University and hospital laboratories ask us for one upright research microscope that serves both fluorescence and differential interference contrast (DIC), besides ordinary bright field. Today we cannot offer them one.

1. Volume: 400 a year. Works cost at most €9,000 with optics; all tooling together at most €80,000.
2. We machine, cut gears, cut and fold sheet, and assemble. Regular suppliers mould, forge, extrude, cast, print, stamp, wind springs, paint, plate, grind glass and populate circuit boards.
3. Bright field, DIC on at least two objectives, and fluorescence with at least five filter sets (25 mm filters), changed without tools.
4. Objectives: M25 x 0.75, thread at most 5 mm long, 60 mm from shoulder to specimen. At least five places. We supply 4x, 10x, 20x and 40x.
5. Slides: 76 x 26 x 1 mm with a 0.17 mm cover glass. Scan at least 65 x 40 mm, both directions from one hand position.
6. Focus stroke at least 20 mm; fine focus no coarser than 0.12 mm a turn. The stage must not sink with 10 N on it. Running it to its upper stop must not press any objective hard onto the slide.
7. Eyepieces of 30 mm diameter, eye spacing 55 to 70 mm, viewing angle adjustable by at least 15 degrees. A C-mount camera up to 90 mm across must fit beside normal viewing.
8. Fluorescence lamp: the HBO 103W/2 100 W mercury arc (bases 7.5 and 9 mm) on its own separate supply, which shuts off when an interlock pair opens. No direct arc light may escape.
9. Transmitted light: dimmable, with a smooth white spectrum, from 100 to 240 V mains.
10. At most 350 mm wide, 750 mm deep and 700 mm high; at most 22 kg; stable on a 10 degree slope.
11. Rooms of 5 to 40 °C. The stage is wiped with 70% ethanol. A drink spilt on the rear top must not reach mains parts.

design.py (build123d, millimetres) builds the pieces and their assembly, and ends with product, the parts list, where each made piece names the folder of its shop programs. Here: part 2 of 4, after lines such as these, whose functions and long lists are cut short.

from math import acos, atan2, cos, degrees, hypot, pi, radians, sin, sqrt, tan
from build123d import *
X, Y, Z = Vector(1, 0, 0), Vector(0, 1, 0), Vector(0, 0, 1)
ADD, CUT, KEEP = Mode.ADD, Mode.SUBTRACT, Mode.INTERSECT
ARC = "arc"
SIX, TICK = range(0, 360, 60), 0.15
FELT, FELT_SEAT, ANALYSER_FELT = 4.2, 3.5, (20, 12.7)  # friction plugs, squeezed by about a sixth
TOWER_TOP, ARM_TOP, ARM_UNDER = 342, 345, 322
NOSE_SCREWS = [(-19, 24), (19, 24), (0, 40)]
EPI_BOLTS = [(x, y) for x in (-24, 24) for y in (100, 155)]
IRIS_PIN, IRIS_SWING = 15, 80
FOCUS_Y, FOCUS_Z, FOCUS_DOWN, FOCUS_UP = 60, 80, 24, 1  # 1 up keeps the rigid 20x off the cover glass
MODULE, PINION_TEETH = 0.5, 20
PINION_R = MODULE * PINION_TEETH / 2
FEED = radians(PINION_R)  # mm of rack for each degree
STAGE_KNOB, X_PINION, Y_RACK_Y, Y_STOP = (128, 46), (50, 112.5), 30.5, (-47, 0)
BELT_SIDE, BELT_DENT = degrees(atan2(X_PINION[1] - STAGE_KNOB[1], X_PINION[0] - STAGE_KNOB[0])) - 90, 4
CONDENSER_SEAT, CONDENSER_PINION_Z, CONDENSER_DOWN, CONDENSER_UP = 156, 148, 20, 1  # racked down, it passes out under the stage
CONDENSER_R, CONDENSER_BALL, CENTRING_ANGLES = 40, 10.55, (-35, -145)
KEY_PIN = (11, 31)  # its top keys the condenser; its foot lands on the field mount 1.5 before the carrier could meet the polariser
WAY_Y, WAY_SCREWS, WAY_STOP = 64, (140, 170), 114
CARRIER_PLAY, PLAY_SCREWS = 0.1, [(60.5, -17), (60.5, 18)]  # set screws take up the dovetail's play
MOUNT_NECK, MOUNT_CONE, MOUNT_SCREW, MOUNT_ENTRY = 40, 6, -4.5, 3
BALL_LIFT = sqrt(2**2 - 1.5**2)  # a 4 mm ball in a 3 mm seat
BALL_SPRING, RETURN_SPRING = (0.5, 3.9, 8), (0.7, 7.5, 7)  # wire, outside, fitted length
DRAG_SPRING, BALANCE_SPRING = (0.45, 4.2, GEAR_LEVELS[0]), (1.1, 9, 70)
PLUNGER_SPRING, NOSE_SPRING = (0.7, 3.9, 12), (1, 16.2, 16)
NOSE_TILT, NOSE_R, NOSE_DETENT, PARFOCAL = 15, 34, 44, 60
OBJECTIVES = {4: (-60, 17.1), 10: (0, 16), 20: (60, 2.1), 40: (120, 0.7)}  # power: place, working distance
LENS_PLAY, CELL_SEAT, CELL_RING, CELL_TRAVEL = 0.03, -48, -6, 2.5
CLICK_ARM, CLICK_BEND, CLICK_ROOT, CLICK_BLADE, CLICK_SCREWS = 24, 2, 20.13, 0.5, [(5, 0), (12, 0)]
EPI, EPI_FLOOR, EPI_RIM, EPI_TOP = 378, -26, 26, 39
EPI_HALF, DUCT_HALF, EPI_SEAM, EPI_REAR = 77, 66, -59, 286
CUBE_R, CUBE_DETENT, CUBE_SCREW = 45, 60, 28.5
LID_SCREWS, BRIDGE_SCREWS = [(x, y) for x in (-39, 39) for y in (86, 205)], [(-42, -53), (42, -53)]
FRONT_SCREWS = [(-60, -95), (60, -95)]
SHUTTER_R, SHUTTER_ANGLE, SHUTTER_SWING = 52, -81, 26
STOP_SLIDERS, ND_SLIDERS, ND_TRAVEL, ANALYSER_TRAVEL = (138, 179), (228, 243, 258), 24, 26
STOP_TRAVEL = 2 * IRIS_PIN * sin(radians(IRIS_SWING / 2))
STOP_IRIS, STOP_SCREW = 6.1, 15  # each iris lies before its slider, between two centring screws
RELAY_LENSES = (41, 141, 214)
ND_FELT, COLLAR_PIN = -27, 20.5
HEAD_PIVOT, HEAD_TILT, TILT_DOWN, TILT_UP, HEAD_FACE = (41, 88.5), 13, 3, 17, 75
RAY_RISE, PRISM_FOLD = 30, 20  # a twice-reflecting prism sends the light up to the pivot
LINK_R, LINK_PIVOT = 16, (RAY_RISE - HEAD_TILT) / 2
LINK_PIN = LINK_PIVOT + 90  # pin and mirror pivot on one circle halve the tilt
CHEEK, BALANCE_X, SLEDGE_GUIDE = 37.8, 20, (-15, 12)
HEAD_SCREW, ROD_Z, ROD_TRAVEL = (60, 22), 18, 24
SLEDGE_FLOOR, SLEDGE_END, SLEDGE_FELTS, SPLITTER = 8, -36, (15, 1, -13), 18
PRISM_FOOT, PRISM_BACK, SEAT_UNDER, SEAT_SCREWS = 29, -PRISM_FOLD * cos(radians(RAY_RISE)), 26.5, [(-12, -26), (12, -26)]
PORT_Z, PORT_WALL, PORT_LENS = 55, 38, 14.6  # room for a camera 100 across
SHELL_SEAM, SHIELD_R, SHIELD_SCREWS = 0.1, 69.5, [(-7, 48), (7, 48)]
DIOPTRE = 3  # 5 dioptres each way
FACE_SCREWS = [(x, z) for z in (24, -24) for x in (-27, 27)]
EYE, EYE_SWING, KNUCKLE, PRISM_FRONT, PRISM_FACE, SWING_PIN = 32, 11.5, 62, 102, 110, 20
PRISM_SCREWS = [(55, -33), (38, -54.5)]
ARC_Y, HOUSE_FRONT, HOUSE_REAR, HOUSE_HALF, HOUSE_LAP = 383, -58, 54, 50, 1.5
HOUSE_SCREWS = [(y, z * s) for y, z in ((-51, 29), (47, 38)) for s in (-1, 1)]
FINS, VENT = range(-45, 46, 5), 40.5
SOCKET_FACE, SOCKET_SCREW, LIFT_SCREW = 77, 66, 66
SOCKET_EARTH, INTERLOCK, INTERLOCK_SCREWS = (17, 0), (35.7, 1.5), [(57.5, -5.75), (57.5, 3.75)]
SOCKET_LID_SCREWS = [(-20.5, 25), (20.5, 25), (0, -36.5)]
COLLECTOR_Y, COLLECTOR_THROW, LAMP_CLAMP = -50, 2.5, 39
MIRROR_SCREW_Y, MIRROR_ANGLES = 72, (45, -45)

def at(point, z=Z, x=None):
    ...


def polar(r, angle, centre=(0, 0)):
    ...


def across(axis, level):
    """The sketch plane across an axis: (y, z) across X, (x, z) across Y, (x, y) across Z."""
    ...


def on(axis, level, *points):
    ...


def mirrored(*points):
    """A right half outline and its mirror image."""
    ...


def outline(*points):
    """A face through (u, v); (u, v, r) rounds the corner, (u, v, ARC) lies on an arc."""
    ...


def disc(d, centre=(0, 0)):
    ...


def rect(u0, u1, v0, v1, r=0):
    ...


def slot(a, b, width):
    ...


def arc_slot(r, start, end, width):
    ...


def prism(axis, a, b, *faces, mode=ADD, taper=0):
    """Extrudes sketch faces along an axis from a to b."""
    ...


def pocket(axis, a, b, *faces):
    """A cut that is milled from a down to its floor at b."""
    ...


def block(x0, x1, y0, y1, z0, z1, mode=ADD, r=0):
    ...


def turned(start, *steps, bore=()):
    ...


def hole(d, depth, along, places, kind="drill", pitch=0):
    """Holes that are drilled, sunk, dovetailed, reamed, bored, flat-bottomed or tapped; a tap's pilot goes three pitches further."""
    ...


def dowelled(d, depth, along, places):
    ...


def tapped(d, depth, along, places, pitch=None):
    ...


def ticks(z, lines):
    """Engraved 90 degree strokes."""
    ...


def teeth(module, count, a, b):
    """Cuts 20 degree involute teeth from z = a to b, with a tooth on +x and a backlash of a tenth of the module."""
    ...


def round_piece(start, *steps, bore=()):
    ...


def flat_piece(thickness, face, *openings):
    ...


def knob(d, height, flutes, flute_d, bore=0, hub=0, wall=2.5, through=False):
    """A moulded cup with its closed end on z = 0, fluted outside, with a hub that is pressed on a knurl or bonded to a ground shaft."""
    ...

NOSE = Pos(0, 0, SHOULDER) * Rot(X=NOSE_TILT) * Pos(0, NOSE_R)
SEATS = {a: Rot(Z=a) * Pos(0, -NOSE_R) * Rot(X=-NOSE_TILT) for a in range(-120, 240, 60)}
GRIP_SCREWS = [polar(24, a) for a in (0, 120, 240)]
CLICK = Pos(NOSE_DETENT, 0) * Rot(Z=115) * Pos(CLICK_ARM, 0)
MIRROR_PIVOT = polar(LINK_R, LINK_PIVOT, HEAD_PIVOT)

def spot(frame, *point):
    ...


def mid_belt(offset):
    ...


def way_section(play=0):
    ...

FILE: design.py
def make_condenser_carrier():
    """Its seat is open to the front: the condenser slides out once the centring screws are backed off."""
    with BuildPart() as p:
        prism(Z, -12, 0, disc(66), rect(-18, 18, 0, 50), *[slot(polar(26, a), polar(34, a), 12) for a in CENTRING_ANGLES])
        prism(Z, -15, 0, outline((0, 44), (-40, 44, 4), (-40, 68, 2), (-25, 68, 2), (-25, 52, 2), (0, 52)))
        block(-18, 18, 46, WAY_Y - 0.3, WAY_STOP + 2 + CONDENSER_DOWN - CONDENSER_SEAT, 23 - CONDENSER_UP)
        prism(Z, -9.5, 0, disc(49), rect(-23.5, 23.5, -45, 0), mode=CUT)
        prism(Z, -15, 0, disc(34), mode=CUT)
        pocket(Z, 25, -25, way_section(CARRIER_PLAY))
        block(-19, 19, FOCUS_Y - 6, WAY_Y, -14, -1, CUT)  # the pinion's way in
        hole(8, 15, X, [(-40, FOCUS_Y, CONDENSER_PINION_Z - CONDENSER_SEAT)], "ream")
        for a in CENTRING_ANGLES:
            tapped(4, 13, Vector(polar(-1, a)), [(*polar(40, a), MOUNT_SCREW)], 0.5)
        dowelled(4, 12, -Z, on(Z, 0, KEY_PIN))
        tapped(3, 9, -X, on(X, 18, *PLAY_SCREWS))
        hole(5.5, 4, -Y, [(0, FOCUS_Y - 6, MOUNT_SCREW)])
        hole(4.2, 26, -Y, [(0, FOCUS_Y - 10, MOUNT_SCREW)])
        tapped(5, 9.5, -Y, [(0, FOCUS_Y - 10, MOUNT_SCREW)])
    return p.part


def make_condenser_pinion():
    with BuildPart() as p:
        turned(0.2, (11, 5), (7.97, 21), (6, 27.9))
        teeth(MODULE, PINION_TEETH, 0.2, 5)
    return p.part


def make_centring_screw():
    return round_piece(0, (4, 18.5), (3.3, 20), (8, 36), (13, 45))


def make_mount_ring():
    """The round dovetail under head and condenser: screws on its 30 degree flank draw it down. It holds the tube lens or the quarter-wave plate"""
    return round_piece(-9, (46, -8.2), (46, 39.3, -2.4), (39.3, 0), (31.5, 1.5), (33, 5), bore=[(30.1, -2), (27, 5)])


def make_condenser_body():
    with BuildPart() as p:
        prism(Z, 0, 5, outline(*mirrored((0, -55, ARC), (42, -36, 5), (42, 35, 10), (26, CONDENSER_R + 36, 8))))
        pocket(Z, 5, -0.5, Pos(KEY_PIN[0], CONDENSER_R + KEY_PIN[1]) * slot((0, -2), (0, 9), 4.1))
        prism(Z, 5, 15.3, disc(23.95))
        tapped(33, 5, -Z, [(0, CONDENSER_R, 5)], 1)
        tapped(3, 7, -Z, [(0, y, 15.3) for y in (-7, 7)])
        hole(4.1, 22 - CONDENSER_BALL, -X, [(12, 0, 8.8)], "flat")
    return p.part


def make_condenser_turret():
    with BuildPart() as p:
        turned(5.05, (34, 5.5), (115, 12.5), bore=[(24, 12.5)])
        hole(2, 7, Z, [(*polar(58, a), 5.5) for a in range(0, 360, 5)], "flat")
        hole(3, 7.5, -Z, [(*polar(12, a), 12.5) for a in SIX], "flat")  # detent notches
        hole(22, 7.5, -Z, [(*polar(CONDENSER_R, a + 30), 12.5) for a in SIX], "flat")
        hole(25.1, 3, -Z, [(*polar(CONDENSER_R, a + 30), 12.5) for a in SIX], "flat")
    return p.part


def make_aperture_lever():
    """It turns on the turret's post, and its fork takes the iris's pin through the whole stroke."""
    with BuildPart() as p:
        prism(Z, 0, 2.5, disc(34), outline(*mirrored((5, -61, 1), (5, 18), (3.5, 31.3, 1))))
        prism(Z, 0, 2.5, slot((0, CONDENSER_R - IRIS_PIN - 0.5), (0, 33), 2.3), mode=CUT)
        hole(24.05, 2.5, -Z, [(0, 0, 2.5)], "ream")
    return p.part


def make_condenser_cover():
    with BuildPart() as p:
        turned(0, (116, 2.5), (116, 112, 4))
        prism(Z, 0, 12, disc(43, (0, CONDENSER_R)))
        prism(Z, 0, 6.8, disc(36.3, (0, CONDENSER_R)), mode=CUT)
        ticks(4, [(polar(49, a), polar(53, a)) for a in range(-108, -71, 4)])
        hole(3.4, 4, -Z, [(0, y, 4) for y in (-7, 7)])
        tapped(25, 5.2, -Z, [(0, CONDENSER_R, 12)], 0.75)
    return p.part


def make_condenser_barrel():
    return round_piece(-4.8, (25, -1.3), (23.8, 0), (30, 14), (30, 14, 22.5), bore=[(21.1, 4), (20, 15), (12.1, 21.9), (8.1, 22.5)])


# ---- Nosepiece

def make_nose_support():
    with BuildPart() as p:
        turned(13, (25, 17.3), (107, 27), (107, 101, 29))
        prism(Z, 28, 70, rect(-28, 28, -47, 27, 10))
        prism(Z, 28, 32, disc(14, (NOSE_DETENT, 0)))
        top = NOSE.inverse() * Pos(0, 0, ARM_UNDER)
        split(bisect_by=Plane(top), keep=Keep.BOTTOM)
        split(bisect_by=Plane(NOSE.inverse() * at((0, 74, ARM_UNDER - 7.5), (0, 0.6, 1))), keep=Keep.BOTTOM)
        down = -Plane(top).z_dir
        hole(18, 38, down, [top.position])
        tapped(4, 10, down, [spot(top, *c) for c in NOSE_SCREWS])
        hole(10, 3.5, Z, [(0, 0, 13)], "flat")
        tapped(6, 10, Z, [(0, 0, 16.5)])
        pad = CLICK_ROOT + CLICK_BLADE  # the click spring's seat
        pocket(Z, 17.3, pad, CLICK * rect(-CLICK_ARM - 5, 17, -5, 5, 3.1))
        pocket(Z, pad, 21.3, CLICK * rect(-CLICK_ARM - 5, 0.5, -5, 5, 3.1))  # too low for the blade to lift off its ball
        tapped(3, 5.3, Z, [spot(CLICK, *c, pad) for c in CLICK_SCREWS])
    return p.part


def make_click_spring(bend=CLICK_BEND):
    """The click ball nests without play in this blade's hole, whose rim meets it at 61 degrees against the seat's 49"""
    with BuildPart() as p:
        tip = -CLICK_ARM - 4
        under = [(tip, tip * tan(radians(bend))), (0, 0), (16, 0)]
        prism(Y, -4, 4, outline(*under, *[(x, z + CLICK_BLADE) for x, z in under[::-1]]))
        block(tip, 16, -4, 4, -2, 2, KEEP, r=2)
        prism(Z, -2, 2, disc(3.5, (-CLICK_ARM, 0)), *[disc(3.2, c) for c in CLICK_SCREWS], mode=CUT)
    return p.part


def make_nosepiece():
    with BuildPart() as p:
        turned(-4.5, (31, 104, 5.3), (104, 13), bore=[(28, 5), (35.99, 13)])  # seat for a preloaded crossed roller bearing
        for seat in SEATS.values():
            up = Plane(seat).z_dir
            hole(32.5, 3, up, [spot(seat, 0, 0, -3)], "flat")
            tapped(25, 5, up, [seat.position], 0.75)  # M25 nosepiece
            hole(15, 16, up, [seat.position])
        pocket(Z, 13, 9, *[Rot(Z=a) * rect(-8, 8, -60, -20, 3.5) for a in SIX])
        tapped(3, 5.5, -Z, on(Z, 13, *GRIP_SCREWS))
    return p.part


def make_grip_ring():
    with BuildPart() as p:
        turned(13, (112, 17), bore=[(30, 17)])
        hole(8, 4, -Z, [(*polar(58.5, a), 17) for a in range(0, 360, 12)], "flat")
        hole(16, 4, -Z, [(*polar(30, a + 30), 17) for a in SIX], "flat")
        hole(3, 4, -Z, [(*polar(NOSE_DETENT, a), 17) for a in SIX])
        hole(3.4, 4, -Z, on(Z, 17, *GRIP_SCREWS))
        hole(6, 2, -Z, on(Z, 17, *GRIP_SCREWS), "flat")
    return p.part


def make_nose_stud():
    with BuildPart() as p:
        turned(1.5, (25, 5), (20, 12.8), (9.98, 16), (4.6, 18), (6, 24))
        pocket(Z, 1.5, 3, rect(-14, 14, -1.1, 1.1))
    return p.part


def make_prism_slider():
    with BuildPart() as p:
        prism(Z, 4, 12.9, outline(*mirrored((7.93, -57, 1), (7.93, -20, 3.6))))
        block(-9, 9, -52.5, 0, 4, 9, CUT)
        hole(12.1, 3.9, Z, [(0, -31, 9)])
        hole(4.1, FELT_SEAT - 0.1, -Z, [(0, -46, 12.9)], "flat")
    return p.part


def front_seat(power):
    """The bore for a front group, which centres itself with its crown on the shoulder's edge"""
    tip, (d, clear) = OBJECTIVES[power][1] - PARFOCAL, (14, 13) if power < 20 else (6, 5)
    return [(d + LENS_PLAY, tip + 4.1 + 1.53 * (1 - (clear / d) ** 2)), (clear, tip + 7)]


def make_objective(power):
    """M25 objective: the thread is 4.8 long, the shoulder at z = 0."""
    tip, mount = OBJECTIVES[power][1] - PARFOCAL, [(29, 0), (23.8, 1.3), (25, 4.8)]
    if power == 40:
        return round_piece(-52.5, (25, -49), (31.5, -5), *mount, bore=[(17.2, CELL_SEAT), (20, CELL_RING), (21, 4.8)])
    nose = [(18, 22, tip + 3), (30, -5)] if power < 20 else [(9, 23, -52.5), (25, -49), (31.5, -5)]
    return round_piece(tip, *nose, *mount, bore=[*front_seat(power), (16, -20), (18 + LENS_PLAY, 4.8)])


def make_lens_cell():
    """The 40x's sprung nose with both its groups: it gives way to the slide at 4 N."""
    return round_piece(OBJECTIVES[40][1] - PARFOCAL, (9, 17, -55.4), (17, CELL_SEAT), (19.96, CELL_RING - NOSE_SPRING[2]), (13.8, CELL_RING - CELL_TRAVEL),
                       bore=[*front_seat(40), (11, -20), (12 + LENS_PLAY, CELL_RING - CELL_TRAVEL)])


def make_cell_ring():
    return round_piece(CELL_RING, (20.95, 0), bore=[(12, 0)])


# ---- Illuminator

def duct(inset=0):
    low = EPI_FLOOR if inset else ARM_TOP - EPI
    return outline(*mirrored((DUCT_HALF - inset - 0.39 * (EPI_RIM - low), low), (DUCT_HALF - inset, EPI_RIM)))


def drum(inset=0, front=EPI_SEAM, r=0):
    return outline(*mirrored((EPI_HALF - inset, front, r), (EPI_HALF - inset, 46 - inset, 35 - inset)))


def make_illuminator_body():
    with BuildPart() as p:
        prism(Y, 30, EPI_REAR, duct())
        prism(Z, EPI_FLOOR - 3, EPI_RIM, drum())
        prism(Z, EPI_FLOOR - 3, EPI_FLOOR, outline(*mirrored((0, -127.5, ARC), (73.5, -82), (73.5, -50))))
        block(-31, 31, -30, 40, ARM_TOP - EPI, EPI_FLOOR)
        with BuildPart():
            prism(Y, 62, 78, duct(-1))
            block(-80, 80, 60, 80, -16, 12, KEEP)
        block(-78, 78, -6, 11, 17, EPI_RIM)
        with BuildPart(mode=CUT):
            prism(Y, 30, EPI_REAR - 8, duct(3.5))
            prism(Z, EPI_FLOOR, EPI_RIM, drum(3))
            prism(Z, EPI_FLOOR, EPI_RIM, *[disc(13, c) for c in LID_SCREWS], mode=CUT)
            for y in STOP_SLIDERS:  # the screws' boss, the mount's guides and the spring's seat
                for x0, x1, y0, y1, top in ((40, 70, -10.5, 5, 19.5), (-26, 26, -10.5, -8.25, -19.5), (-26, 26, -3.95, -1.8, -19.5), (26, 40, -3.95, -1.8, 6),
                                            (-26, -20, -3.95, -1.8, -5.5), (-31, -26, -10.5, -1.8, -3.8), (-35, -31, -10.5, -1.8, 6)):
                    block(x0, x1, y + y0, y + y1, EPI_FLOOR, top, CUT)
            block(-70, -40, ND_SLIDERS[0] - 5, ND_SLIDERS[-1] + 5, EPI_FLOOR, 16, CUT)
            prism(Z, EPI_FLOOR, 5, *[rect(-40, ND_FELT + 3, y - 4, y + 4) for y in ND_SLIDERS], mode=CUT)
            prism(Z, EPI_FLOOR, 0, *[rect(-19, 19, y, y + 5) for y in RELAY_LENSES], mode=CUT)
            prism(Z, EPI_FLOOR, EPI_FLOOR + 1, disc(12, (0, -CUBE_R)), mode=CUT)
        for y in RELAY_LENSES:
            prism(Y, y, y + 5, disc(30.3), mode=CUT)
        prism(X, 39, 70, *[rect(y - 1.8, y + 1.8, -6.25, 6.25) for y in STOP_SLIDERS], mode=CUT)
        prism(X, ND_FELT + 4, -70, *[rect(y - 1.8, y + 1.8, -12.25, 12.25) for y in ND_SLIDERS], mode=CUT)
        prism(Z, -40, EPI_FLOOR, disc(24), Pos(0, -CUBE_R) * arc_slot(SHUTTER_R, SHUTTER_ANGLE + 0.3, SHUTTER_ANGLE + SHUTTER_SWING - 0.3, 7.9), mode=CUT)
        hole(6.6, 7, Z, on(Z, ARM_TOP - EPI, *EPI_BOLTS))
        hole(3.4, 3, Z, on(Z, EPI_FLOOR - 3, *FRONT_SCREWS))
        for z in (-STOP_SCREW, STOP_SCREW):
            skin, screws = DUCT_HALF - 0.39 * (EPI_RIM - z) + 1, [(y - STOP_IRIS, z) for y in STOP_SLIDERS]
            hole(4.5, skin - 48, -X, on(X, skin, *screws), "flat")
            tapped(4, 8, -X, on(X, 48, *screws))
        tapped(3, 4, -Z, [(0, -CUBE_R, EPI_FLOOR + 1)])
        tapped(6, 13, -Z, on(Z, EPI_RIM, *LID_SCREWS))
        hole(34, 8, -Y, [(0, EPI_REAR, 0)])
        dowelled(3, 8, -Y, [(0, EPI_REAR, -COLLAR_PIN)])
    return p.part


def make_illuminator_lid():
    with BuildPart() as p:
        crown = lambda i: outline(*mirrored((0, i - 118, ARC), (71 - i, -62), (71 - i, 20), (DUCT_HALF - i, 40), (DUCT_HALF - i, EPI_REAR - i, 4)))
        prism(Z, EPI_RIM, EPI_TOP, crown(0))
        fillet(p.edges().group_by(Axis.Z)[-1], 3)
        with BuildPart() as shoulders:
            prism(Z, EPI_RIM, EPI_RIM + 7, drum(front=-77, r=3))
            fillet(shoulders.edges().group_by(Axis.Z)[-1], 2)
        with BuildPart(mode=CUT):
            prism(Z, EPI_RIM, EPI_TOP - 4, crown(3.5))
            prism(Z, EPI_RIM + 4, EPI_TOP, disc(62), rect(-70, 70, -61, -37), rect(-7, 7, -120, 0), mode=CUT)
            prism(Z, EPI_RIM, EPI_TOP, *[disc(19, c) for c in LID_SCREWS], mode=CUT)
        hole(MOUNT_NECK, 9, Z, [(0, 0, EPI_TOP - 9)], "dovetail")  # the head drops in forward, and its screw pushes it back under this flank
        hole(46.5, 9, Z, [(0, -MOUNT_ENTRY, EPI_TOP - 9)])
        prism(Y, -120, -40, slot((0, EPI_TOP + MOUNT_SCREW), (0, 50), 5), mode=CUT)  # the key's way to the head's clamp screw
        prism(Z, EPI_TOP - 8, EPI_TOP, *[disc(13, c) for c in LID_SCREWS], mode=CUT)
        prism(Z, EPI_TOP - 5, EPI_TOP, *[disc(11, c) for c in BRIDGE_SCREWS], mode=CUT)
        prism(Z, EPI_TOP - 0.8, EPI_TOP, *[slot((x, 236 + x * x / 70), (x, 290), 4) for x in range(-28, 29, 7)],
              *[disc(13, (x, 268)) for x in (-44, 44)], mode=CUT)
        prism(Z, 17, EPI_TOP - 3, *[rect(-20, -5 - STOP_TRAVEL / 2, y - 3.9, y + 1.5) for y in STOP_SLIDERS])  # slider stops
        prism(Z, 19.5, EPI_TOP - 3, *[rect(-10, 10, y - 12, y - 8.3) for y in STOP_SLIDERS])  # they keep the stops' mounts upright
        block(-39, -36, ND_SLIDERS[0] - 4, ND_SLIDERS[-1] + 4, 9.5, EPI_TOP - 3)
        hole(4.1, 5.5 + BALL_LIFT, Z, [(CUBE_DETENT, -CUBE_R, EPI_RIM + 4)], "flat")
        hole(3.4, 3, Z, [(0, -CUBE_R - CUBE_SCREW, EPI_RIM + 4)])  # the key's way to the front cube's screw
        hole(6.6, 5, Z, on(Z, EPI_RIM, *LID_SCREWS))
        hole(4.5, 4, Z, on(Z, EPI_RIM + 4, *BRIDGE_SCREWS))
        tapped(4, 18, Y, [(0, -40, EPI_TOP + MOUNT_SCREW)])
    return p.part


def front_form(inset=0):
    with BuildPart() as p:
        d, half, low, top = 171.5 - 2 * inset, EPI_HALF - inset, EPI_FLOOR - 3 - inset, EPI_RIM + inset
        turned(low - 2, (d, 0), (d, d - 20, 17.5), (d - 20, top + 2))
        block(-90, 90, inset - 32.5, 0, low - 1, top + 1)
        window = [] if inset else [(68, top), (68, 17.3)]
        prism(Y, EPI_SEAM + CUBE_R - 0.2 + inset, -99, outline(*mirrored((half, low), (half, top), *window)), taper=0.6, mode=KEEP)
    return p.part


def make_front_cover():
    with BuildPart() as p:
        add(front_form())
        lugs = [(x, y + CUBE_R) for x, y in FRONT_SCREWS]
        with BuildPart(mode=CUT):
            add(front_form(2.5))
            prism(Y, lugs[0][1] + 4, -70, *[rect(x - 4, x + 4, EPI_FLOOR + z, EPI_FLOOR + z + 3) for x, _ in lugs for z in (0.2, 4.8)], taper=-0.6, mode=CUT)
        with BuildPart(mode=CUT):  # six label pockets
            prism(Y, -70, -90, *[rect(x - 4.7, x + 4.7, -15.5, -4) for x in range(-35, 36, 14)], taper=-2)
            prism(Z, -30, 0, disc(168.9), mode=CUT)
        with BuildPart(mode=CUT):  # the seam round their strip
            prism(Y, -70, -90, outline(*mirrored((45.5, -19), (45.5, -6), (44.9, -6), (44.9, -18.6))), taper=-0.6)
            prism(Z, -30, 0, disc(170.5), mode=CUT)
        for s in (-1, 1):
            prism(X, s * (EPI_HALF - 0.6), s * 80, *[rect(y, y + 1.5, -24, -10) for y in (-29, -26, -23, -20)], mode=CUT)  # grip
        hole(2.3, 8, Z, on(Z, EPI_FLOOR, *lugs))
    return p.part


def make_turret_bridge():
    with BuildPart() as p:
        block(-66, 66, -14, 7, 0, 4, r=3)
        hole(4.5, 4, -Z, [(0, 0, 4)], "sunk")
        tapped(4, 4, -Z, [(x, y + CUBE_R, 4) for x, y in BRIDGE_SCREWS])
        hole(4.1, 4, -Z, [(CUBE_DETENT, 0, 4)])
    return p.part


def make_turret_stud():
    with BuildPart() as p:
        turned(-12, (22, -8), (11.94, 0))
        tapped(4, 7, -Z, [(0, 0, 0)])
        pocket(Z, -12, -10.5, rect(-13, 13, -1.1, 1.1))
    return p.part


def make_cube_turret():
    with BuildPart() as p:
        turned(18, (1.25 * 116, 25.5), (30, 25.95), bore=[(12, 25.95)])
        pocket(Z, 18, 19, *[Rot(Z=a) * rect(-14.1, 14.1, 15, 67.5, 4.5) for a in SIX])
        hole(22, 7.5, -Z, [(*polar(CUBE_R, a + 30), 25.5) for a in SIX])
        hole(3, 7.5, -Z, [(*polar(CUBE_DETENT, a), 25.5) for a in SIX])
        hole(3.4, 7.5, -Z, [(*polar(CUBE_SCREW, a + 30), 25.5) for a in SIX])
        hole(6, 2.5, -Z, [(*polar(CUBE_SCREW, a + 30), 25.5) for a in SIX], "flat")
        teeth(1.25, 114, 18, 25.5)
    return p.part


def make_filter_cube():
    """An extrusion with corner grooves for the dichroic mirror and seats for 25 mm filters"""
    with BuildPart() as p:
        prism(X, -14, 14, rect(-20, 19, -17, 19, 1))
        prism(X, -14, 14, rect(-13, 13, -13, 13, 1), Rot(Z=45) * rect(-19.2, 19.2, -0.6, 0.6), mode=CUT)
        hole(22, 36, -Z, [(0, 0, 19)], "flat")
        hole(25.1, 3, -Z, [(0, 0, 19)], "flat")
        hole(22, 6, -Y, [(0, 19, 0)], "flat")
        hole(25.1, 3, -Y, [(0, 19, 0)], "flat")
        tapped(3, 7, -Z, [(0, CUBE_SCREW - CUBE_R, 19)])
    return p.part


def make_shutter():
    with BuildPart() as p:
        handle = polar(SHUTTER_R, SHUTTER_ANGLE)
        prism(Z, 0, 1.5, slot((0, 0), handle, 12), slot((0, 0), (-19, 30), 12), rect(-25, -13, 30, 60), rect(-25, 12, 58, 64, 2))
        prism(X, -12, 12, outline((60, 0), (69, 0, 3), (69, 38), (67.5, 38), (67.5, 1.5, 1.5), (60, 1.5)))
        prism(Z, 0, 1.5, disc(3.4, handle), mode=CUT)
        hole(4.1, 1.5, Z, [(0, 0, 0)])
    return p.part


def make_shutter_handle():
    with BuildPart() as p:
        block(-5, 14, -6, 6, -23, -17, r=2.5)
        prism(Z, -17, 0, disc(7))
        tapped(3, 8, -Z, [(0, 0, 0)])
    return p.part


def make_stop_slider():
    with BuildPart() as p:
        x = -STOP_TRAVEL / 2
        prism(Z, -1.5, 1.5, outline((70, -6, 1.5), (70, 6, 1.5), (40 - STOP_TRAVEL, 6), (40 - STOP_TRAVEL, 22, 2), (x - 5, 22, 2),
                                    (x - 5, 10.5), (12, 10.5), (12, -6)))
        prism(Z, -1.5, 1.5, slot((x, 9), (x, IRIS_PIN + 1), 2.3), mode=CUT)
        ticks(1.5, [((u, -4.5), (u, 4.5)) for u in range(60, 69, 2)])
    return p.part


def make_stop_mount():
    """Carries an iris; a spring on its tail holds its two slopes against the centring screws"""
    half = [(38, 10), (25, 23), (-24, 23, 2), (-24, 2), (-28, 2)]
    return flat_piece(4, outline(*half, *[(x, -y, *r) for x, y, *r in half[::-1]]), disc(36.3))


def make_nd_slider():
    plan = outline((14, -12, 2), (14, 12, 2), (-80, 12, 2), (-80, -12, 2))
    return flat_piece(3, plan, disc(18.3), disc(4.1, (ND_FELT, 0)), rect(-39, ND_TRAVEL - 36, 9, 13))


def make_analyser_slider():
    left = -30.3 - ANALYSER_TRAVEL
    half = [(48, 19, 2), (30.3, 19), (30.3, 14.8), (left, 14.8), (left, 19), (left - 5, 19, 2)]
    return flat_piece(3, outline(*half, *[(x, -y, *r) for x, y, *r in half[::-1]]), disc(22.3), disc(22.3, (-ANALYSER_TRAVEL, 0)))


# ---- Head

def head_plan(inset=0):
    i = inset
    return outline(*mirrored((0, i - 57, ARC), (51.5 - i, i / 2 - 34, 22 - i), (51.5 - i, 78 - i, 7 - i), (0, 79 - i)))


def tilted(angle, y, z):
    """Where a point of the tilting housing lies in the head."""
    return polar(z, 90 - angle, polar(y, -angle, HEAD_PIVOT))


BALANCE_FOOT = Vector(tilted(HEAD_TILT, 28, 0)) - Vector(1, BALANCE_SPRING[2])
TILT_STOP = [tilted(HEAD_TILT - TILT_DOWN, y, -41) for y in (-73, -68)]


def make_head_base():
    with BuildPart() as p:
        prism(Z, 0, 5, head_plan(2.9))
        high, (y, z, _) = HEAD_TILT + TILT_UP, BALANCE_FOOT
        ends = [polar(LINK_R, LINK_PIN + a, HEAD_PIVOT)[0] + s for a, s in ((TILT_DOWN, -2.5), (-TILT_UP, 2.5))]
        cheek = outline((18, 5), (67, 5), tilted(high, 29, 0), tilted(high, 24, 0), (61.5, 99, 6), (48, 108), (ends[1], 108), (ends[1], 101),
                        (ends[0], 101), (ends[0], 108), (27, 108), (26, 70), (18, 50))  # its ledge is the upper tilt stop
        for s in (-1, 1):
            prism(X, s * 30, s * CHEEK, cheek)
            block(s * 37, s * 49, HEAD_SCREW[0] - 5, HEAD_SCREW[0] + 4, 0, HEAD_SCREW[1] + 5)
            block(s * BALANCE_X - 5, s * BALANCE_X + 5, y - 1.5, y + 1.5, 4, z)
        prism(X, -12, 12, outline(*[(u, 4) for u, _ in TILT_STOP], *TILT_STOP[::-1]))  # lower tilt stop
        block(-31, 31, PORT_WALL - 6, PORT_WALL, 4, PORT_Z + 13)
        block(SLEDGE_END - 6, SLEDGE_END, -20, 7, 4, ROD_Z)
        prism(Z, 4, SEAT_UNDER, *[disc(9, c) for c in SEAT_SCREWS])
        block(19 + ROD_TRAVEL, 48.3, -20, 7, 4, ROD_Z + 7)
        tapped(33, 5, Z, [(0, 0, 0)], 1)
        tapped(20, 6, -Y, [(0, PORT_WALL, PORT_Z)], 1)
        tapped(3, 7, -Z, on(Z, SEAT_UNDER, *SEAT_SCREWS))
        hole(3.4, 5, Y, on(Y, TILT_STOP[0][0], *SHIELD_SCREWS))
        hole(6.1, 5.3, -X, [(48.3, 0, ROD_Z)])
        dowelled(4, 5.3, -X, on(X, 48.3, SLEDGE_GUIDE))
        dowelled(4, 6, X, on(X, SLEDGE_END - 6, SLEDGE_GUIDE))
        for s in (-1, 1):
            dowelled(4, 8, X * -s, on(X, s * CHEEK, MIRROR_PIVOT))
            tapped(6, 8, X * -s, on(X, s * CHEEK, HEAD_PIVOT))
            tapped(3, 8, X * -s, on(X, s * 49, HEAD_SCREW))
            hole(2.5, 3, -Y, [(s * BALANCE_X, y + 1.5, z - 3.5)])
    return p.part


def roof_plan(half, r=0):
    return outline(*mirrored((0, PRISM_BACK), (half, PRISM_BACK + half, r), (half, 15)))


def make_prism_seat():
    """Bridges the sledge: its floor sets the deflecting prism's height, its vee the roof's edge"""
    with BuildPart() as p:
        block(-17, 17, -31, 11, SEAT_UNDER, SEAT_UNDER + 6, r=2)
        prism(Z, PRISM_FOOT, SEAT_UNDER + 6, roof_plan(13.5, 3), mode=CUT)
        hole(4, 6, -Z, [(0, PRISM_BACK + 1, SEAT_UNDER + 6)])
        hole(17, PRISM_FOOT - SEAT_UNDER, -Z, [(0, 0, PRISM_FOOT)])
        hole(3.4, 6, -Z, on(Z, SEAT_UNDER + 6, *SEAT_SCREWS))
    return p.part


def make_dust_shield():
    """Curved about the pivot, so that the tilting housing's floor sweeps it and the head stays shut"""
    with BuildPart() as p:
        arc = lambda r: [polar(r, 184, HEAD_PIVOT), (*polar(r, 195, HEAD_PIVOT), ARC), (end := polar(r, 206, HEAD_PIVOT)), (end[0], 43)]
        prism(X, -38.5, 38.5, outline(*arc(SHIELD_R), *arc(SHIELD_R - 2)[::-1]))
        block(-12, 12, TILT_STOP[1][0], -21, 43, 53)
        prism(Y, TILT_STOP[1][0], -23, *[disc(2.3, c) for c in SHIELD_SCREWS], mode=CUT)
    return p.part


def head_form():
    with BuildPart() as p:
        prism(Z, 0, 112, head_plan())
        prism(X, 0.1, 52, outline((-70, 0.3), (90, 0.3), (90, 111), (24, 111, 14), (-40, 58), (-70, 58)), taper=0.6, mode=KEEP)
    return p.part


def make_head_cover(side):
    with BuildPart() as p:
        add(head_form())
        with BuildPart(mode=CUT):  # leaves a rim that closes in on the tilting housing, and a deck under it
            prism(Z, 0, 112, head_plan(2.5))
            prism(X, 0, 52, outline((-70, -2), (90, -2), (90, 108.5), (25, 108.5, 11.5), (-38, 56.3), (-70, 56.3)), taper=0.6, mode=KEEP)
            prism(X, 49.5, 0, rect(-70, -21.6, 54.7, 58.2), taper=0.6, mode=CUT)
            prism(X, 49.5, 43.5, outline((64, 89), (80, 89), (80, 91), (66, 91), (66, 110), (64, 110)), taper=1, mode=CUT)
        prism(Y, 60, 90, outline((0, 90.5), (43.5, 91.5), (43.5, 112), (0, 112)), mode=CUT)
        prism(Y, -60, 60, outline((0, 57), (43.5, 57.5), (43.5, 112), (0, 112)), mode=CUT)
        prism(X, 0, 12.5, rect(TILT_STOP[0][0] - 0.7, TILT_STOP[1][0] + 0.7, 50, 60), taper=1, mode=CUT)
        prism(X, 51.2, 52, outline((-24, 30), (40, 30, 16), (56, 111), (55.4, 111), (39.5, 30.6, 15.4), (-24, 30.6)), mode=CUT)  # seam
        prism(Z, 30, 30.6, *(rect(0, 60, -70, -24) - head_plan(0.3)).faces(), mode=CUT)
        prism(X, 50.8, 52, disc(1.5, (50, 47)), mode=CUT)
        prism(X, 50.8, 52, *[slot((62, z), (80, z), 4) for z in (76, 84, 92)], mode=CUT)  # grip
        prism(X, 48, 52, disc(3.4, HEAD_SCREW), *[disc(9, (0, ROD_Z))] * (side > 0), mode=CUT)
        prism(X, 50.5, 52, disc(6.4, HEAD_SCREW), mode=CUT)
        prism(Y, 60, 90, disc(26, (0, PORT_Z)), mode=CUT)
    return p.part if side > 0 else p.part.mirror(Plane.YZ)

def make_tilt_shell(side):
    with BuildPart() as p:
        block(SHELL_SEAM, 43, -HEAD_FACE, 28, -41, 43)
        fillet([e for e in p.edges() if e.center().X > 1 and e.center().Z > -40], 5)
        # hump, skirt and floor are curved about the pivot, and keep their gaps to cover and shield
        hump = lambda r, z: outline((22, z), (sqrt(r * r - z * z), z), (*polar(r, 30), ARC), (22, sqrt(r * r - 22 * 22)))
        lip = lambda r, z: (-sqrt(r * r - z * z), z)
        prism(X, SHELL_SEAM, 43, hump(34.2, 6))
        prism(X, 39, 43, outline(lip(SHIELD_R, -41), (*polar(SHIELD_R, 222), ARC), polar(SHIELD_R, 228), (-25, -41)))
        prism(X, 0, 39, hump(31.2, 9), outline((25, -41), (25, 40), (5 - HEAD_FACE, 40), (5 - HEAD_FACE, -38), lip(SHIELD_R + 0.6, -38), lip(SHIELD_R + 0.6, -41)), mode=CUT)
        block(0, 39, 0, 30, -42, 0, CUT)
        prism(Y, -HEAD_FACE, 5 - HEAD_FACE, disc(42), mode=CUT)
        prism(X, 42.6, 43, slot((-66, -4), (-58, -4), 1.5), slot((-64, -33), (-58, -26), 1.5), mode=CUT)  # tilt marks
        hole(8, 4, -X, [(43, 0, 0)], "ream")
        if side > 0:
            dowelled(3, 4, -X, on(X, 43, polar(LINK_R, LINK_PIN + HEAD_TILT)))
        hole(2.5, 3, -Y, [(BALANCE_X, 28, 3.5)])  # for a balance spring's hook
        tapped(3, 5, Y, on(Y, -HEAD_FACE, FACE_SCREWS[1]))
        hole(3.4, 5, Y, on(Y, -HEAD_FACE, FACE_SCREWS[3]))
    return p.part if side > 0 else p.part.mirror(Plane.YZ)


def make_mirror_rocker():
    """Its pivot is the origin; the mirror's face lies on the head's pivot"""
    with BuildPart() as p:
        pin = (-LINK_R, LINK_R)
        prism(Z, -29.6, 29.6, outline((5, -5, 3), (5, 4, 3), (-15, 24, 1), (-23, 16, 1), (2 - LINK_R, 9), (2 - LINK_R, -12, 1)))
        pocket(Z, 29.6, 22.2, slot(polar(-4, 135, pin), polar(9, 135, pin), 3.1))
        for s in (-1, 1):
            hole(4.05, 30, Z * -s, [(0, 0, 29.6 * s)], "ream")
    return p.part


def make_splitter_sledge():
    """Pushed in, it holds the camera's splitter in the light; pulled out, a plain block of the same glass length"""
    with BuildPart() as p:
        plan = lambda *inner: outline((-17, -19), (19, -19), (19, 11), *inner)
        prism(Z, 5.4, SLEDGE_FLOOR, plan((SLEDGE_END, 11), (SLEDGE_END, -11), (-22, -11, 3.2), (-22, -19)))
        prism(Z, SLEDGE_FLOOR, ROD_Z + 6, plan((11.5, 11), (11.5, -11, 2.2), (-17, -11)))
        hole(17, 2.6, -Z, [(x, 0, SLEDGE_FLOOR) for x in (0, -ROD_TRAVEL)])
        hole(4.05, 36, -X, on(X, 19, SLEDGE_GUIDE), "ream")
        hole(4.5, SLEDGE_GUIDE[1] + 2 + FELT_SEAT - 5.4, Z, [(x, SLEDGE_GUIDE[0], 5.4) for x in SLEDGE_FELTS])
        tapped(4, 7.5, -X, [(19, 0, ROD_Z)])
    return p.part


def make_path_rod():
    return round_piece(-7, (4, -1.5), (3, 0), (5.96, 37), (3, 38.5), (4, 45))


def make_rod_knob():
    with BuildPart() as p:
        turned(0, *[step for z in range(0, 15, 3) for step in ((11, z + 2), (9.6, z + 3))], (11, 17))
        tapped(4, 10, Z, [(0, 0, 0)])
    return p.part


def make_camera_port():
    """C-mount male, 17.5 before the focus that its lens draws out to 200 mm"""
    return round_piece(-5.6, (20, -2), (18.5, 0), (25, 46), (30, 50), (24, 51.3), (25.4, 54), bore=[(15, PORT_LENS), (18.1, 54)])


def make_face_plate():
    with BuildPart() as p:
        prism(Z, 0, 5, outline(*mirrored((38, -33, 3), (38, 25, 3), (31, 33, 3))))
        prism(Z, 0, 5, arc_slot(SWING_PIN + 2, 90 - EYE_SWING, 90 + EYE_SWING, 3.3), mode=CUT)
        prism(Z, 4, 5, slot(*FACE_SCREWS[:2], 10), mode=CUT)
        hole(28, 5, -Z, [(0, 0, 5)], "bore")
        hole(3.4, 4, -Z, on(Z, 4, *FACE_SCREWS[:2]))
        tapped(3, 5, -Z, on(Z, 5, *FACE_SCREWS[2:]))
    return p.part


def lobe():
    return outline((0, 0), polar(26, 38), (65, -33, 12), (41, -65, 14), (*polar(48, EYE_SWING - 90), 10))


def make_prism_housing(side):
    """The right one has the rear knuckle, the left one the front knuckle; each prism is collimated in its slot as it is cemented."""
    with BuildPart() as p:
        heel = lambda i: outline((30, 8 + i), (-26, 8 + i), (i - 51, 33 + i / 2, ARC), (i - 63, 80), (i - 63, 120), (30, 120))
        prism(Z, 8, PRISM_FRONT, lobe())
        prism(X, 0, 70, heel(0), mode=KEEP)
        prism(Z, 8, PRISM_FRONT, *[disc(2, polar(k, -47.75, (52.5, -18.5))) for k in (-9, -5.5, -2)], mode=CUT)  # grip
        other = (KNUCKLE, PRISM_FRONT) if side > 0 else (5, KNUCKLE)
        prism(Z, 5, PRISM_FRONT, disc(52))
        prism(Z, *other, disc(53), rect(0, 40, 9, 30), mode=CUT)
        with BuildPart(mode=CUT):
            prism(Z, 14, PRISM_FRONT, Rot(Z=-45) * outline((30, 20, 3), (56, 19, 5), (60, -16.5, 5), (40, -22, 4), (30, -15, 3)))
            prism(X, 0, 70, heel(3.5), mode=KEEP)
        prism(Z, 34 if side > 0 else 76, PRISM_FRONT, Rot(Z=-45) * rect(0, 35, -9, 9), mode=CUT)
        if side < 0:
            prism(Z, KNUCKLE + 7, PRISM_FRONT, disc(45), mode=CUT)
            prism(Z, KNUCKLE, KNUCKLE + 4, arc_slot(SWING_PIN, 90.6 - 2 * EYE_SWING, 89.4 + 2 * EYE_SWING, 3.7), mode=CUT)
        hole(28, 57 if side > 0 else 7, -Z, [(0, 0, KNUCKLE + 7 * (side < 0))], "bore")
        if side > 0:
            dowelled(3, 7, Z, [(0, SWING_PIN + 2, 5)])
            dowelled(3, 7, -Z, [(0, SWING_PIN, KNUCKLE)])
        tapped(2, 5, -Z, on(Z, PRISM_FRONT, *PRISM_SCREWS))
    return p.part if side > 0 else p.part.mirror(Plane.YZ)


def make_prism_cover(side):
    with BuildPart() as p:
        prism(Z, PRISM_FRONT, PRISM_FACE, lobe())
        if side > 0:
            prism(Z, PRISM_FRONT, PRISM_FACE, disc(52))
            prism(Z, PRISM_FRONT, PRISM_FRONT + 0.3, disc(53), rect(0, 40, 9, 30), mode=CUT)
            prism(Z, PRISM_FACE - 0.5, PRISM_FACE, disc(22) - disc(12), mode=CUT)
            ticks(PRISM_FACE, [(polar(22, a), polar(25.5, a)) for a in range(140, 190, 9)])  # eye spacing
        else:
            prism(Z, PRISM_FRONT, PRISM_FACE, disc(53), rect(0, 40, 9, 30), mode=CUT)
        tapped(33, 8, -Z, [(EYE, -EYE, PRISM_FACE)], 1)
        hole(2.4, 8, -Z, on(Z, PRISM_FACE, *PRISM_SCREWS))
        hole(4, 2, -Z, on(Z, PRISM_FACE, *PRISM_SCREWS), "flat")
    return p.part if side > 0 else p.part.mirror(Plane.YZ)


def make_hinge_sleeve():
    with BuildPart() as p:
        turned(-7, (27, -2), (25.5, -0.3), (27.96, KNUCKLE + 8), (36, KNUCKLE + 11), bore=[(18 + LENS_PLAY, 5.33), (16, 35), (23, KNUCKLE + 11)])
        hole(14, 8, -X, [(14, 0, 43)], "flat")
    return p.part


def make_ring_nut(d):
    with BuildPart() as p:
        turned(0, (d + 11, 6), bore=[(d, 6)])
        hole(4, 6, -Z, [(s * (d + 11) / 2, 0, 6) for s in (-1, 1)], "flat")
    return p.part


def make_eyepiece_sleeve():
    """Takes a 30 mm eyepiece."""
    return round_piece(-7, (33, -1.6), (31.7, 0), (37, 0.4), (43, 5), (39, 7), bore=[(30, 7)])


def make_eyepiece():
    return round_piece(-14, (29.96, 0), (37, 1.5), (39, 15), bore=[(26.9, -6.5), (28, 4.5), (34.55, 15)])


def make_dioptre_ring():
    """Screws both lenses in and out of the eyepiece; an O-ring keeps the setting, and the 22 bore is the field stop."""
    with BuildPart() as p:
        turned(-11, (26.5, -3), (28, 5.5), (26.5, 4.5 + DIOPTRE), (34.45, 9), (32, 11), (34.45, 21), (37.5, 28), bore=[(24.1, -7), (22, 20), (24.1, 28)])
        hole(1.5, 3, -Z, [(*polar(19.1, 7.5 * k), 28) for k in range(48)], "flat")
    return p.part


# ---- Arc lamphouse

def fin_grooves():
    groove = outline((40, 90), (40, 80), (47, 80, 5), (47, -76, 5), (40, -76), (40, -90), (55, -90), (55, 90))
    extrude([across(Y, y) * groove for y in FINS], 1.25, both=True, mode=CUT)


def house_lap(play=0):
    """The seam steps aside, so that no ray of the arc passes it"""
    front, rear = HOUSE_FRONT + 2.1 - play, HOUSE_REAR - 2.1 + play
    return [outline(*[(y, s * z) for y, z in ((front, 22.3 - play), (0, 22.3 - play), (0, 31.3 - play), (rear, 31.3 - play), (rear, end + play), (front, end + play))])
            for s, end in ((1, 82.5), (-1, 78.5))]


def make_lamphouse_half(side):
    with BuildPart() as p:
        prism(Y, HOUSE_FRONT, HOUSE_REAR, outline((0.2, -82), (HOUSE_HALF, -79), (HOUSE_HALF, 83), (0.2, 88)))
        fillet([e for e in p.edges() if e.center().X > 1], 7)
        fin_grooves()
        with BuildPart(mode=CUT):
            prism(X, 0, 43, rect(HOUSE_FRONT + 4, HOUSE_REAR - 4, -72, 76, 4))
            prism(X, 0, 38, outline(*mirrored((VENT, -90), (VENT, -78), (VENT + 5, -72), (VENT + 5, 76), (VENT, 82), (VENT, 90))))
            louvres = [outline((s * (y + 5), a), (s * (y + 7.5), a), (s * (y + 2.5), b), (s * y, b))  # each leans across the arc's rays
                       for y in range(-1, 35, 7) for s in (-1, 1) for a, b in ((76, 82), (-72, -78))]
            prism(X, 0, 43, *louvres, *[disc(13, c) for c in HOUSE_SCREWS], mode=CUT)
            if side > 0:
                block(39, 43, -38, 42, -72, 76, CUT)
        prism(Y, HOUSE_FRONT, HOUSE_FRONT + 4, disc(40), mode=CUT)
        prism(Y, HOUSE_REAR - 4, HOUSE_REAR, disc(58), mode=CUT)
        if side > 0:
            prism(X, 0, HOUSE_LAP + 0.2, *house_lap(0.3), mode=CUT)
            prism(X, 44, 51, rect(-39, 44, -62, 73, 3), mode=CUT)
            prism(X, 38, 51, rect(-26, 26, -54, 56, 3), mode=CUT)
            prism(X, 42, HOUSE_HALF, disc(16, (COLLECTOR_Y, 0)))
            prism(X, 0, 42, disc(11.5, (COLLECTOR_Y, 0)), mode=CUT)
            hole(8, 8, -X, [(HOUSE_HALF, COLLECTOR_Y, 0)], "ream")
            tapped(4, 5, -X, [(44, 0, SOCKET_SCREW)])
            dowelled(3, 5, -X, on(X, 44, INTERLOCK))  # its pin holds the socket's switch shut
            tapped(4, 8, X, on(X, HOUSE_LAP, *HOUSE_SCREWS))
        else:
            seam = p.faces().group_by(Axis.X)[0]
            extrude([f for face in seam for lap in house_lap() if (common := face & across(X, 0.2) * lap) for f in common.faces()], HOUSE_LAP, dir=-X)
            prism(X, 42, 51, *[disc(8.5 if y > 0 else 7.5, (y, z)) for y, z in HOUSE_SCREWS], mode=CUT)
            hole(4.5, 42 + HOUSE_LAP, X, on(X, -HOUSE_LAP, *HOUSE_SCREWS))
    return p.part if side > 0 else p.part.mirror(Plane.YZ)


def make_lamp_collar():
    """A pin stands it upright on the illuminator, and a ring nut draws it tight from inside."""
    with BuildPart() as p:
        wall = ARC_Y + HOUSE_FRONT - EPI_REAR
        turned(-15, (33, -9), (31.5, -7.4), (33.9, 0), (48, wall - 16), (64, wall), (40, wall + 4.4), (44, wall + 26), bore=[(25, 22), (34, wall + 26)])
        hole(6, 9, Z, [(*polar(34.6, a), wall - 16) for a in range(0, 360, 8)], "flat")
        hole(11, 7, -X, [(22, 0, ARC_Y + COLLECTOR_Y - EPI_REAR)], "flat")
        hole(3.1, 5, Z, [(0, COLLAR_PIN, 0)])
    return p.part


def make_collector_cell():
    return round_piece(-12, (33.9, -1.55), (28, 1.55), (33.9, 22), bore=[(24, 17.25), (30.1, 22)])


def make_collector_shaft():
    with BuildPart() as p:
        turned(17.5, (10.5, 42), (7.96, 58), (6, 67.9))
        dowelled(3, 7, Z, [(COLLECTOR_THROW, 0, 17.5)])
    return p.part


def make_lock_collar():
    with BuildPart() as p:
        turned(0, (15, 6.5), bore=[(8, 6.5)])
        tapped(3, 4, -X, [(7.5, 0, 3.25)])
    return p.part


def make_collector_knob():
    with BuildPart() as p:
        knob(14, 14, 16, 1.5, bore=5.94, hub=14)
        prism(Z, 0, 0.6, disc(6), mode=CUT)
    return p.part


def make_lamp_socket():
    with BuildPart() as p:
        prism(X, 44, HOUSE_HALF, rect(-38.4, 43.4, -61.4, 72.4, 3))
        fin_grooves()
        prism(X, 45, HOUSE_HALF, disc(12, (0, SOCKET_SCREW)))
        prism(X, 45, SOCKET_FACE, rect(-26, 26, -41, 33, 8))
        prism(X, 51, SOCKET_FACE, *[rect(-27, -24.5, z, z + 2.5) for z in range(-32, 24, 6)],
              *[Pos(-18, 25) * Rot(Z=a) * rect(6.5, 9, -1.25, 1.25) for a in (115, 155)],
              *[rect(y - 1.25, y + 1.25, 31.5, 34) for y in (-16, -11, -6, 6, 11, 16)], mode=CUT)
        prism(X, 45, SOCKET_FACE - 1, rect(20, 42, -34, 12, 3))  # cable box
        with BuildPart(mode=CUT):
            prism(X, 44, SOCKET_FACE, rect(-18, 18, -33, 26, 4))
            prism(X, 44, SOCKET_FACE, *[rect(s * 10.3, s * 19, -8, 8) for s in (-1, 1)], mode=CUT)
            prism(X, 44, SOCKET_FACE - 4, rect(15, 39, -29, -12, 2))
            prism(X, 44, 66, rect(INTERLOCK[0] - 3.2, 39, -16, 9.3))  # the interlock switch lies out of a finger's reach
        hole(4.5, 6, -X, [(HOUSE_HALF, 0, SOCKET_SCREW)])
        tapped(2, 6, -X, on(X, SOCKET_FACE, *SOCKET_LID_SCREWS))
        tapped(4, 7, -Z, [(LIFT_SCREW, 0, 33)])
        tapped(4, 9.5, X, on(X, 44, SOCKET_EARTH))
        hole(10, 5, Z, [(LIFT_SCREW, 33, -34)])
        hole(2.4, 3, -Y, on(Y, 42, *INTERLOCK_SCREWS))
        tapped(2, 7.5, -Y, on(Y, INTERLOCK[0] - 3.2, *INTERLOCK_SCREWS))
    return p.part


def make_socket_lid():
    return flat_piece(3, rect(-26, 26, -41, 33, 8), slot((0, -6), (0, -2), 4.5), *[disc(2.4, c) for c in SOCKET_LID_SCREWS])


def make_lamp_carrier():
    """Holds the upper clamp only: the lower one hangs on its lead, so that the lamp can grow"""
    with BuildPart() as p:
        prism(Y, -10, 10, outline((24, -29), (70, -29), (70, 16), (32, 16, 9), (32, 46), (24, 46)))
        hole(4.5, 8, X, [(24, 0, LAMP_CLAMP)])
        tapped(4, 12, -X, [(70, 0, -4)])
        hole(8, 3, Z, [(LIFT_SCREW - 4, 0, -29)])
    return p.part


def make_lamp_clamp(base):
    with BuildPart() as p:
        turned(-10, (14, 8), *[step for z in (10, 14, 18) for step in ((9, z), (14, z + 2))][:-1], (14, 24))
        hole(base + 0.1, 14, -X, [(7, 0, 0)])
        tapped(4, 7, Z, [(0, 0, -10)])
        tapped(4, 10, -Z, [(0, 0, 24)])
    return p.part


def make_adjusting_screw():
    return round_piece(0, (4, 16.5), (3, 18), (7, 26), (6, 32.9))


def make_adjusting_knob():
    with BuildPart() as p:
        knob(20, 7, 24, 1.5, bore=5.94, hub=11, wall=2)
        prism(Z, 0, 0.6, disc(14) - disc(8), mode=CUT)
    return p.part


def make_mirror_cup():
    with BuildPart() as p:
        turned(HOUSE_REAR - 7, (62, HOUSE_REAR - 4.4), (58, HOUSE_REAR), (68, 88), bore=[(48, 85), (5.5, 88)])
        for a in MIRROR_ANGLES:
            tapped(4, 11, Vector(polar(-1, a)), [(*polar(34, a), MIRROR_SCREW_Y)])
    return p.part


def make_mirror_cell():
    with BuildPart() as p:
        turned(58, (44, 78), bore=[(40.1, 61), (0, 78)])
        tapped(4, 11, -Z, [(0, 0, 78)])
        hole(8, 5.3, X, [(-22, 0, MIRROR_SCREW_Y)], "flat")
    return p.part


def coil(wire, outer, fitted):
    return flat_piece(fitted, disc(outer), disc(outer - 2 * wire))


def make_ball_spring():
    return coil(*BALL_SPRING)


def make_return_spring():
    return coil(*RETURN_SPRING)


def make_plunger_spring():
    return coil(*PLUNGER_SPRING)


def make_nose_spring():
    return coil(*NOSE_SPRING)


def make_drag_spring():
    return coil(*DRAG_SPRING)


def make_balance_spring():
    return coil(*BALANCE_SPRING)


# ---- Bought parts

def stack(start, *steps, bore=0):
    """Plain round or rectangular steps (d or (w, h), to z)."""
    with BuildPart() as p:
        z = start
        for size, end in steps:
            prism(Z, z, end, rect(-size[0] / 2, size[0] / 2, -size[1] / 2, size[1] / 2) if isinstance(size, tuple) else disc(size))
            z = end
        if bore:
            prism(Z, start, z, disc(bore), mode=CUT)
    return p.part


def hexagon(flats):
    return outline(*[polar(flats / sqrt(3), a) for a in SIX])


def keyed(body, flats, depth):
    with BuildPart() as p:
        add(body)
        top = body.bounding_box().max.Z
        prism(Z, top - depth, top, hexagon(flats), mode=CUT)
    return p.part


def cap_screw(d, length):
    head, key = {2: (3.8, 1.5), 3: (5.5, 2.5), 4: (7, 3), 6: (10, 5)}[d]
    return keyed(stack(-length, (d, 0), (head, d)), key, 0.55 * d)


def button_screw(d, length):
    return keyed(round_piece(-length, (d, 0), (1.9 * d, 0.1 * d), (1.9 * d, 1.5 * d, 0.35 * d), (1.5 * d, 0.85 * d, 0.55 * d)), 0.63 * d, 0.35 * d)


def set_screw(d, length):
    return keyed(round_piece(-length, (d, 0)), d / 2, 0.6 * d)


def shoulder_screw(d, length, thread, thread_length):
    return keyed(stack(-thread_length, (thread, 0), (d - 0.03, length), (2 * d - 1, length + 3)), d / 2, 2)


def lens(d, edge, crown):
    with BuildPart() as p:
        r = d / 2
        revolve(Plane.XZ * outline((0, 0), (r, 0), (r, edge), (r / 2, edge + 0.76 * crown, ARC), (0, edge + crown)), Axis.Z)
    return p.part


def deflecting_prism():
    """The slope reflects the light to the silvered roof, and then lets it out square; the roof makes the head's reflections six, an even number."""
    with BuildPart() as p:
        slope = tan(radians(RAY_RISE))
        height = HEAD_PIVOT[1] - HEAD_PIVOT[0] * slope - PRISM_FOLD
        prism(X, -13, 13, outline((PRISM_BACK, PRISM_FOOT), ((height - PRISM_FOOT) * slope, PRISM_FOOT), (PRISM_BACK, height - PRISM_BACK / slope)))
        prism(Z, 0, 99, roof_plan(12), mode=KEEP)
    return p.part


def port_prism():
    """Lifts the camera's light from the splitter to the port."""
    rear, half = PORT_WALL - 6, SPLITTER / 2
    return flat_piece(SPLITTER, outline((rear - SPLITTER, SLEDGE_FLOOR), (rear, SLEDGE_FLOOR + SPLITTER), (rear, PORT_Z + half), (rear - SPLITTER, PORT_Z - half)))


def belt():
    """It lies round both pulleys, dented by the idler."""
    turn = lambda r, centre, a: [polar(r, a, centre), (*polar(r, a + 90, centre), ARC), polar(r, a + 180, centre)]
    return flat_piece(4, *[outline(*turn(r, X_PINION, BELT_SIDE), *turn(r, STAGE_KNOB, BELT_SIDE + 180), mid_belt(r - BELT_DENT)) for r in (7, 6.2)])


def interlock_switch():
    with BuildPart() as p:
        block(50, 60, INTERLOCK[0] - 3.2, INTERLOCK[0] + 3.2, -11, 9)
        prism(X, 49, 50, disc(2.5, INTERLOCK))
        prism(Y, 30, 40, *[disc(2.1, c) for c in INTERLOCK_SCREWS], mode=CUT)
    return p.part


def eye_prism(side):
    """The right one has a leg that gives both eyes the same length of glass."""
    r = hypot(EYE, EYE)
    right = [(16, 0), (r - 9, 0), (r + 8, 17), (r + 8, 42), (r - 9, 42), (r - 9, 17), (16, 17)]
    return flat_piece(17, outline(*right if side > 0 else [(-8, 0), (r - 8, 0), (r + 9, 17), (9, 17)]))


def halogen_bulb():
    with BuildPart() as p:
        turned(24, (3, 11, 29), (11, 47), (11, 9, 57))
        prism(Z, 57, 64, *[disc(1.25, (0, y)) for y in (-3.2, 3.2)])
    return p.part


def iris_ring():
    with BuildPart() as p:
        add(stack(5, (35, 7), bore=22))
        prism(Z, 7, 9, disc(2, (IRIS_PIN, 0)))
    return p.part


def guide_rail(width, height, length, holes, d, head, seat):
    with BuildPart() as p:
        block(-length / 2, length / 2, -width / 2, width / 2, 0, height)
        prism(Z, 0, height, *[disc(d, c) for c in holes], mode=CUT)
        prism(Z, seat, height, *[disc(head, c) for c in holes], mode=CUT)
    return p.part


def guide_block(width, height, length, rail_width, rail_height, holes, d):
    with BuildPart() as p:
        block(-length / 2, length / 2, -width / 2, width / 2, height / 5, height)
        block(-length, length, -rail_width / 2 - 0.03, rail_width / 2 + 0.03, 0, rail_height + 0.03, CUT)
        prism(Z, height - 1.4 * d, height, *[disc(d, c) for c in holes], mode=CUT)
    return p.part


def with_holes(body, d, a, b, *centres):
    with BuildPart() as p:
        add(body)
        prism(Z, a, b, *[disc(d, c) for c in centres], mode=CUT)
    return p.part


def thumb_screw(d, length, head, height):
    return with_holes(stack(-length, (d, 0), (head, height)), 1.2, 1, height, *[polar(head / 2 + 0.2, a) for a in range(0, 360, 24)])


def copies(piece, places):
    return [place * piece for place in places]


def facing(piece, way, points, frame=Location()):
    """Copies at the points, with their z axis along way."""
    return [frame * at(point, way, Y if way.X else X) * piece for point in points]


def rolled(rack, along):
    """The place of a pinion that meshes with a rack."""
    return rack * Pos(PINION_R, along) * Rot(Z=along / FEED)


def thread(d, pitch, a, b, male=True, centre=(0, 0)):
    return {"male": male, "d": d, "pitch": pitch, "from": [*centre, a], "to": [*centre, b]}
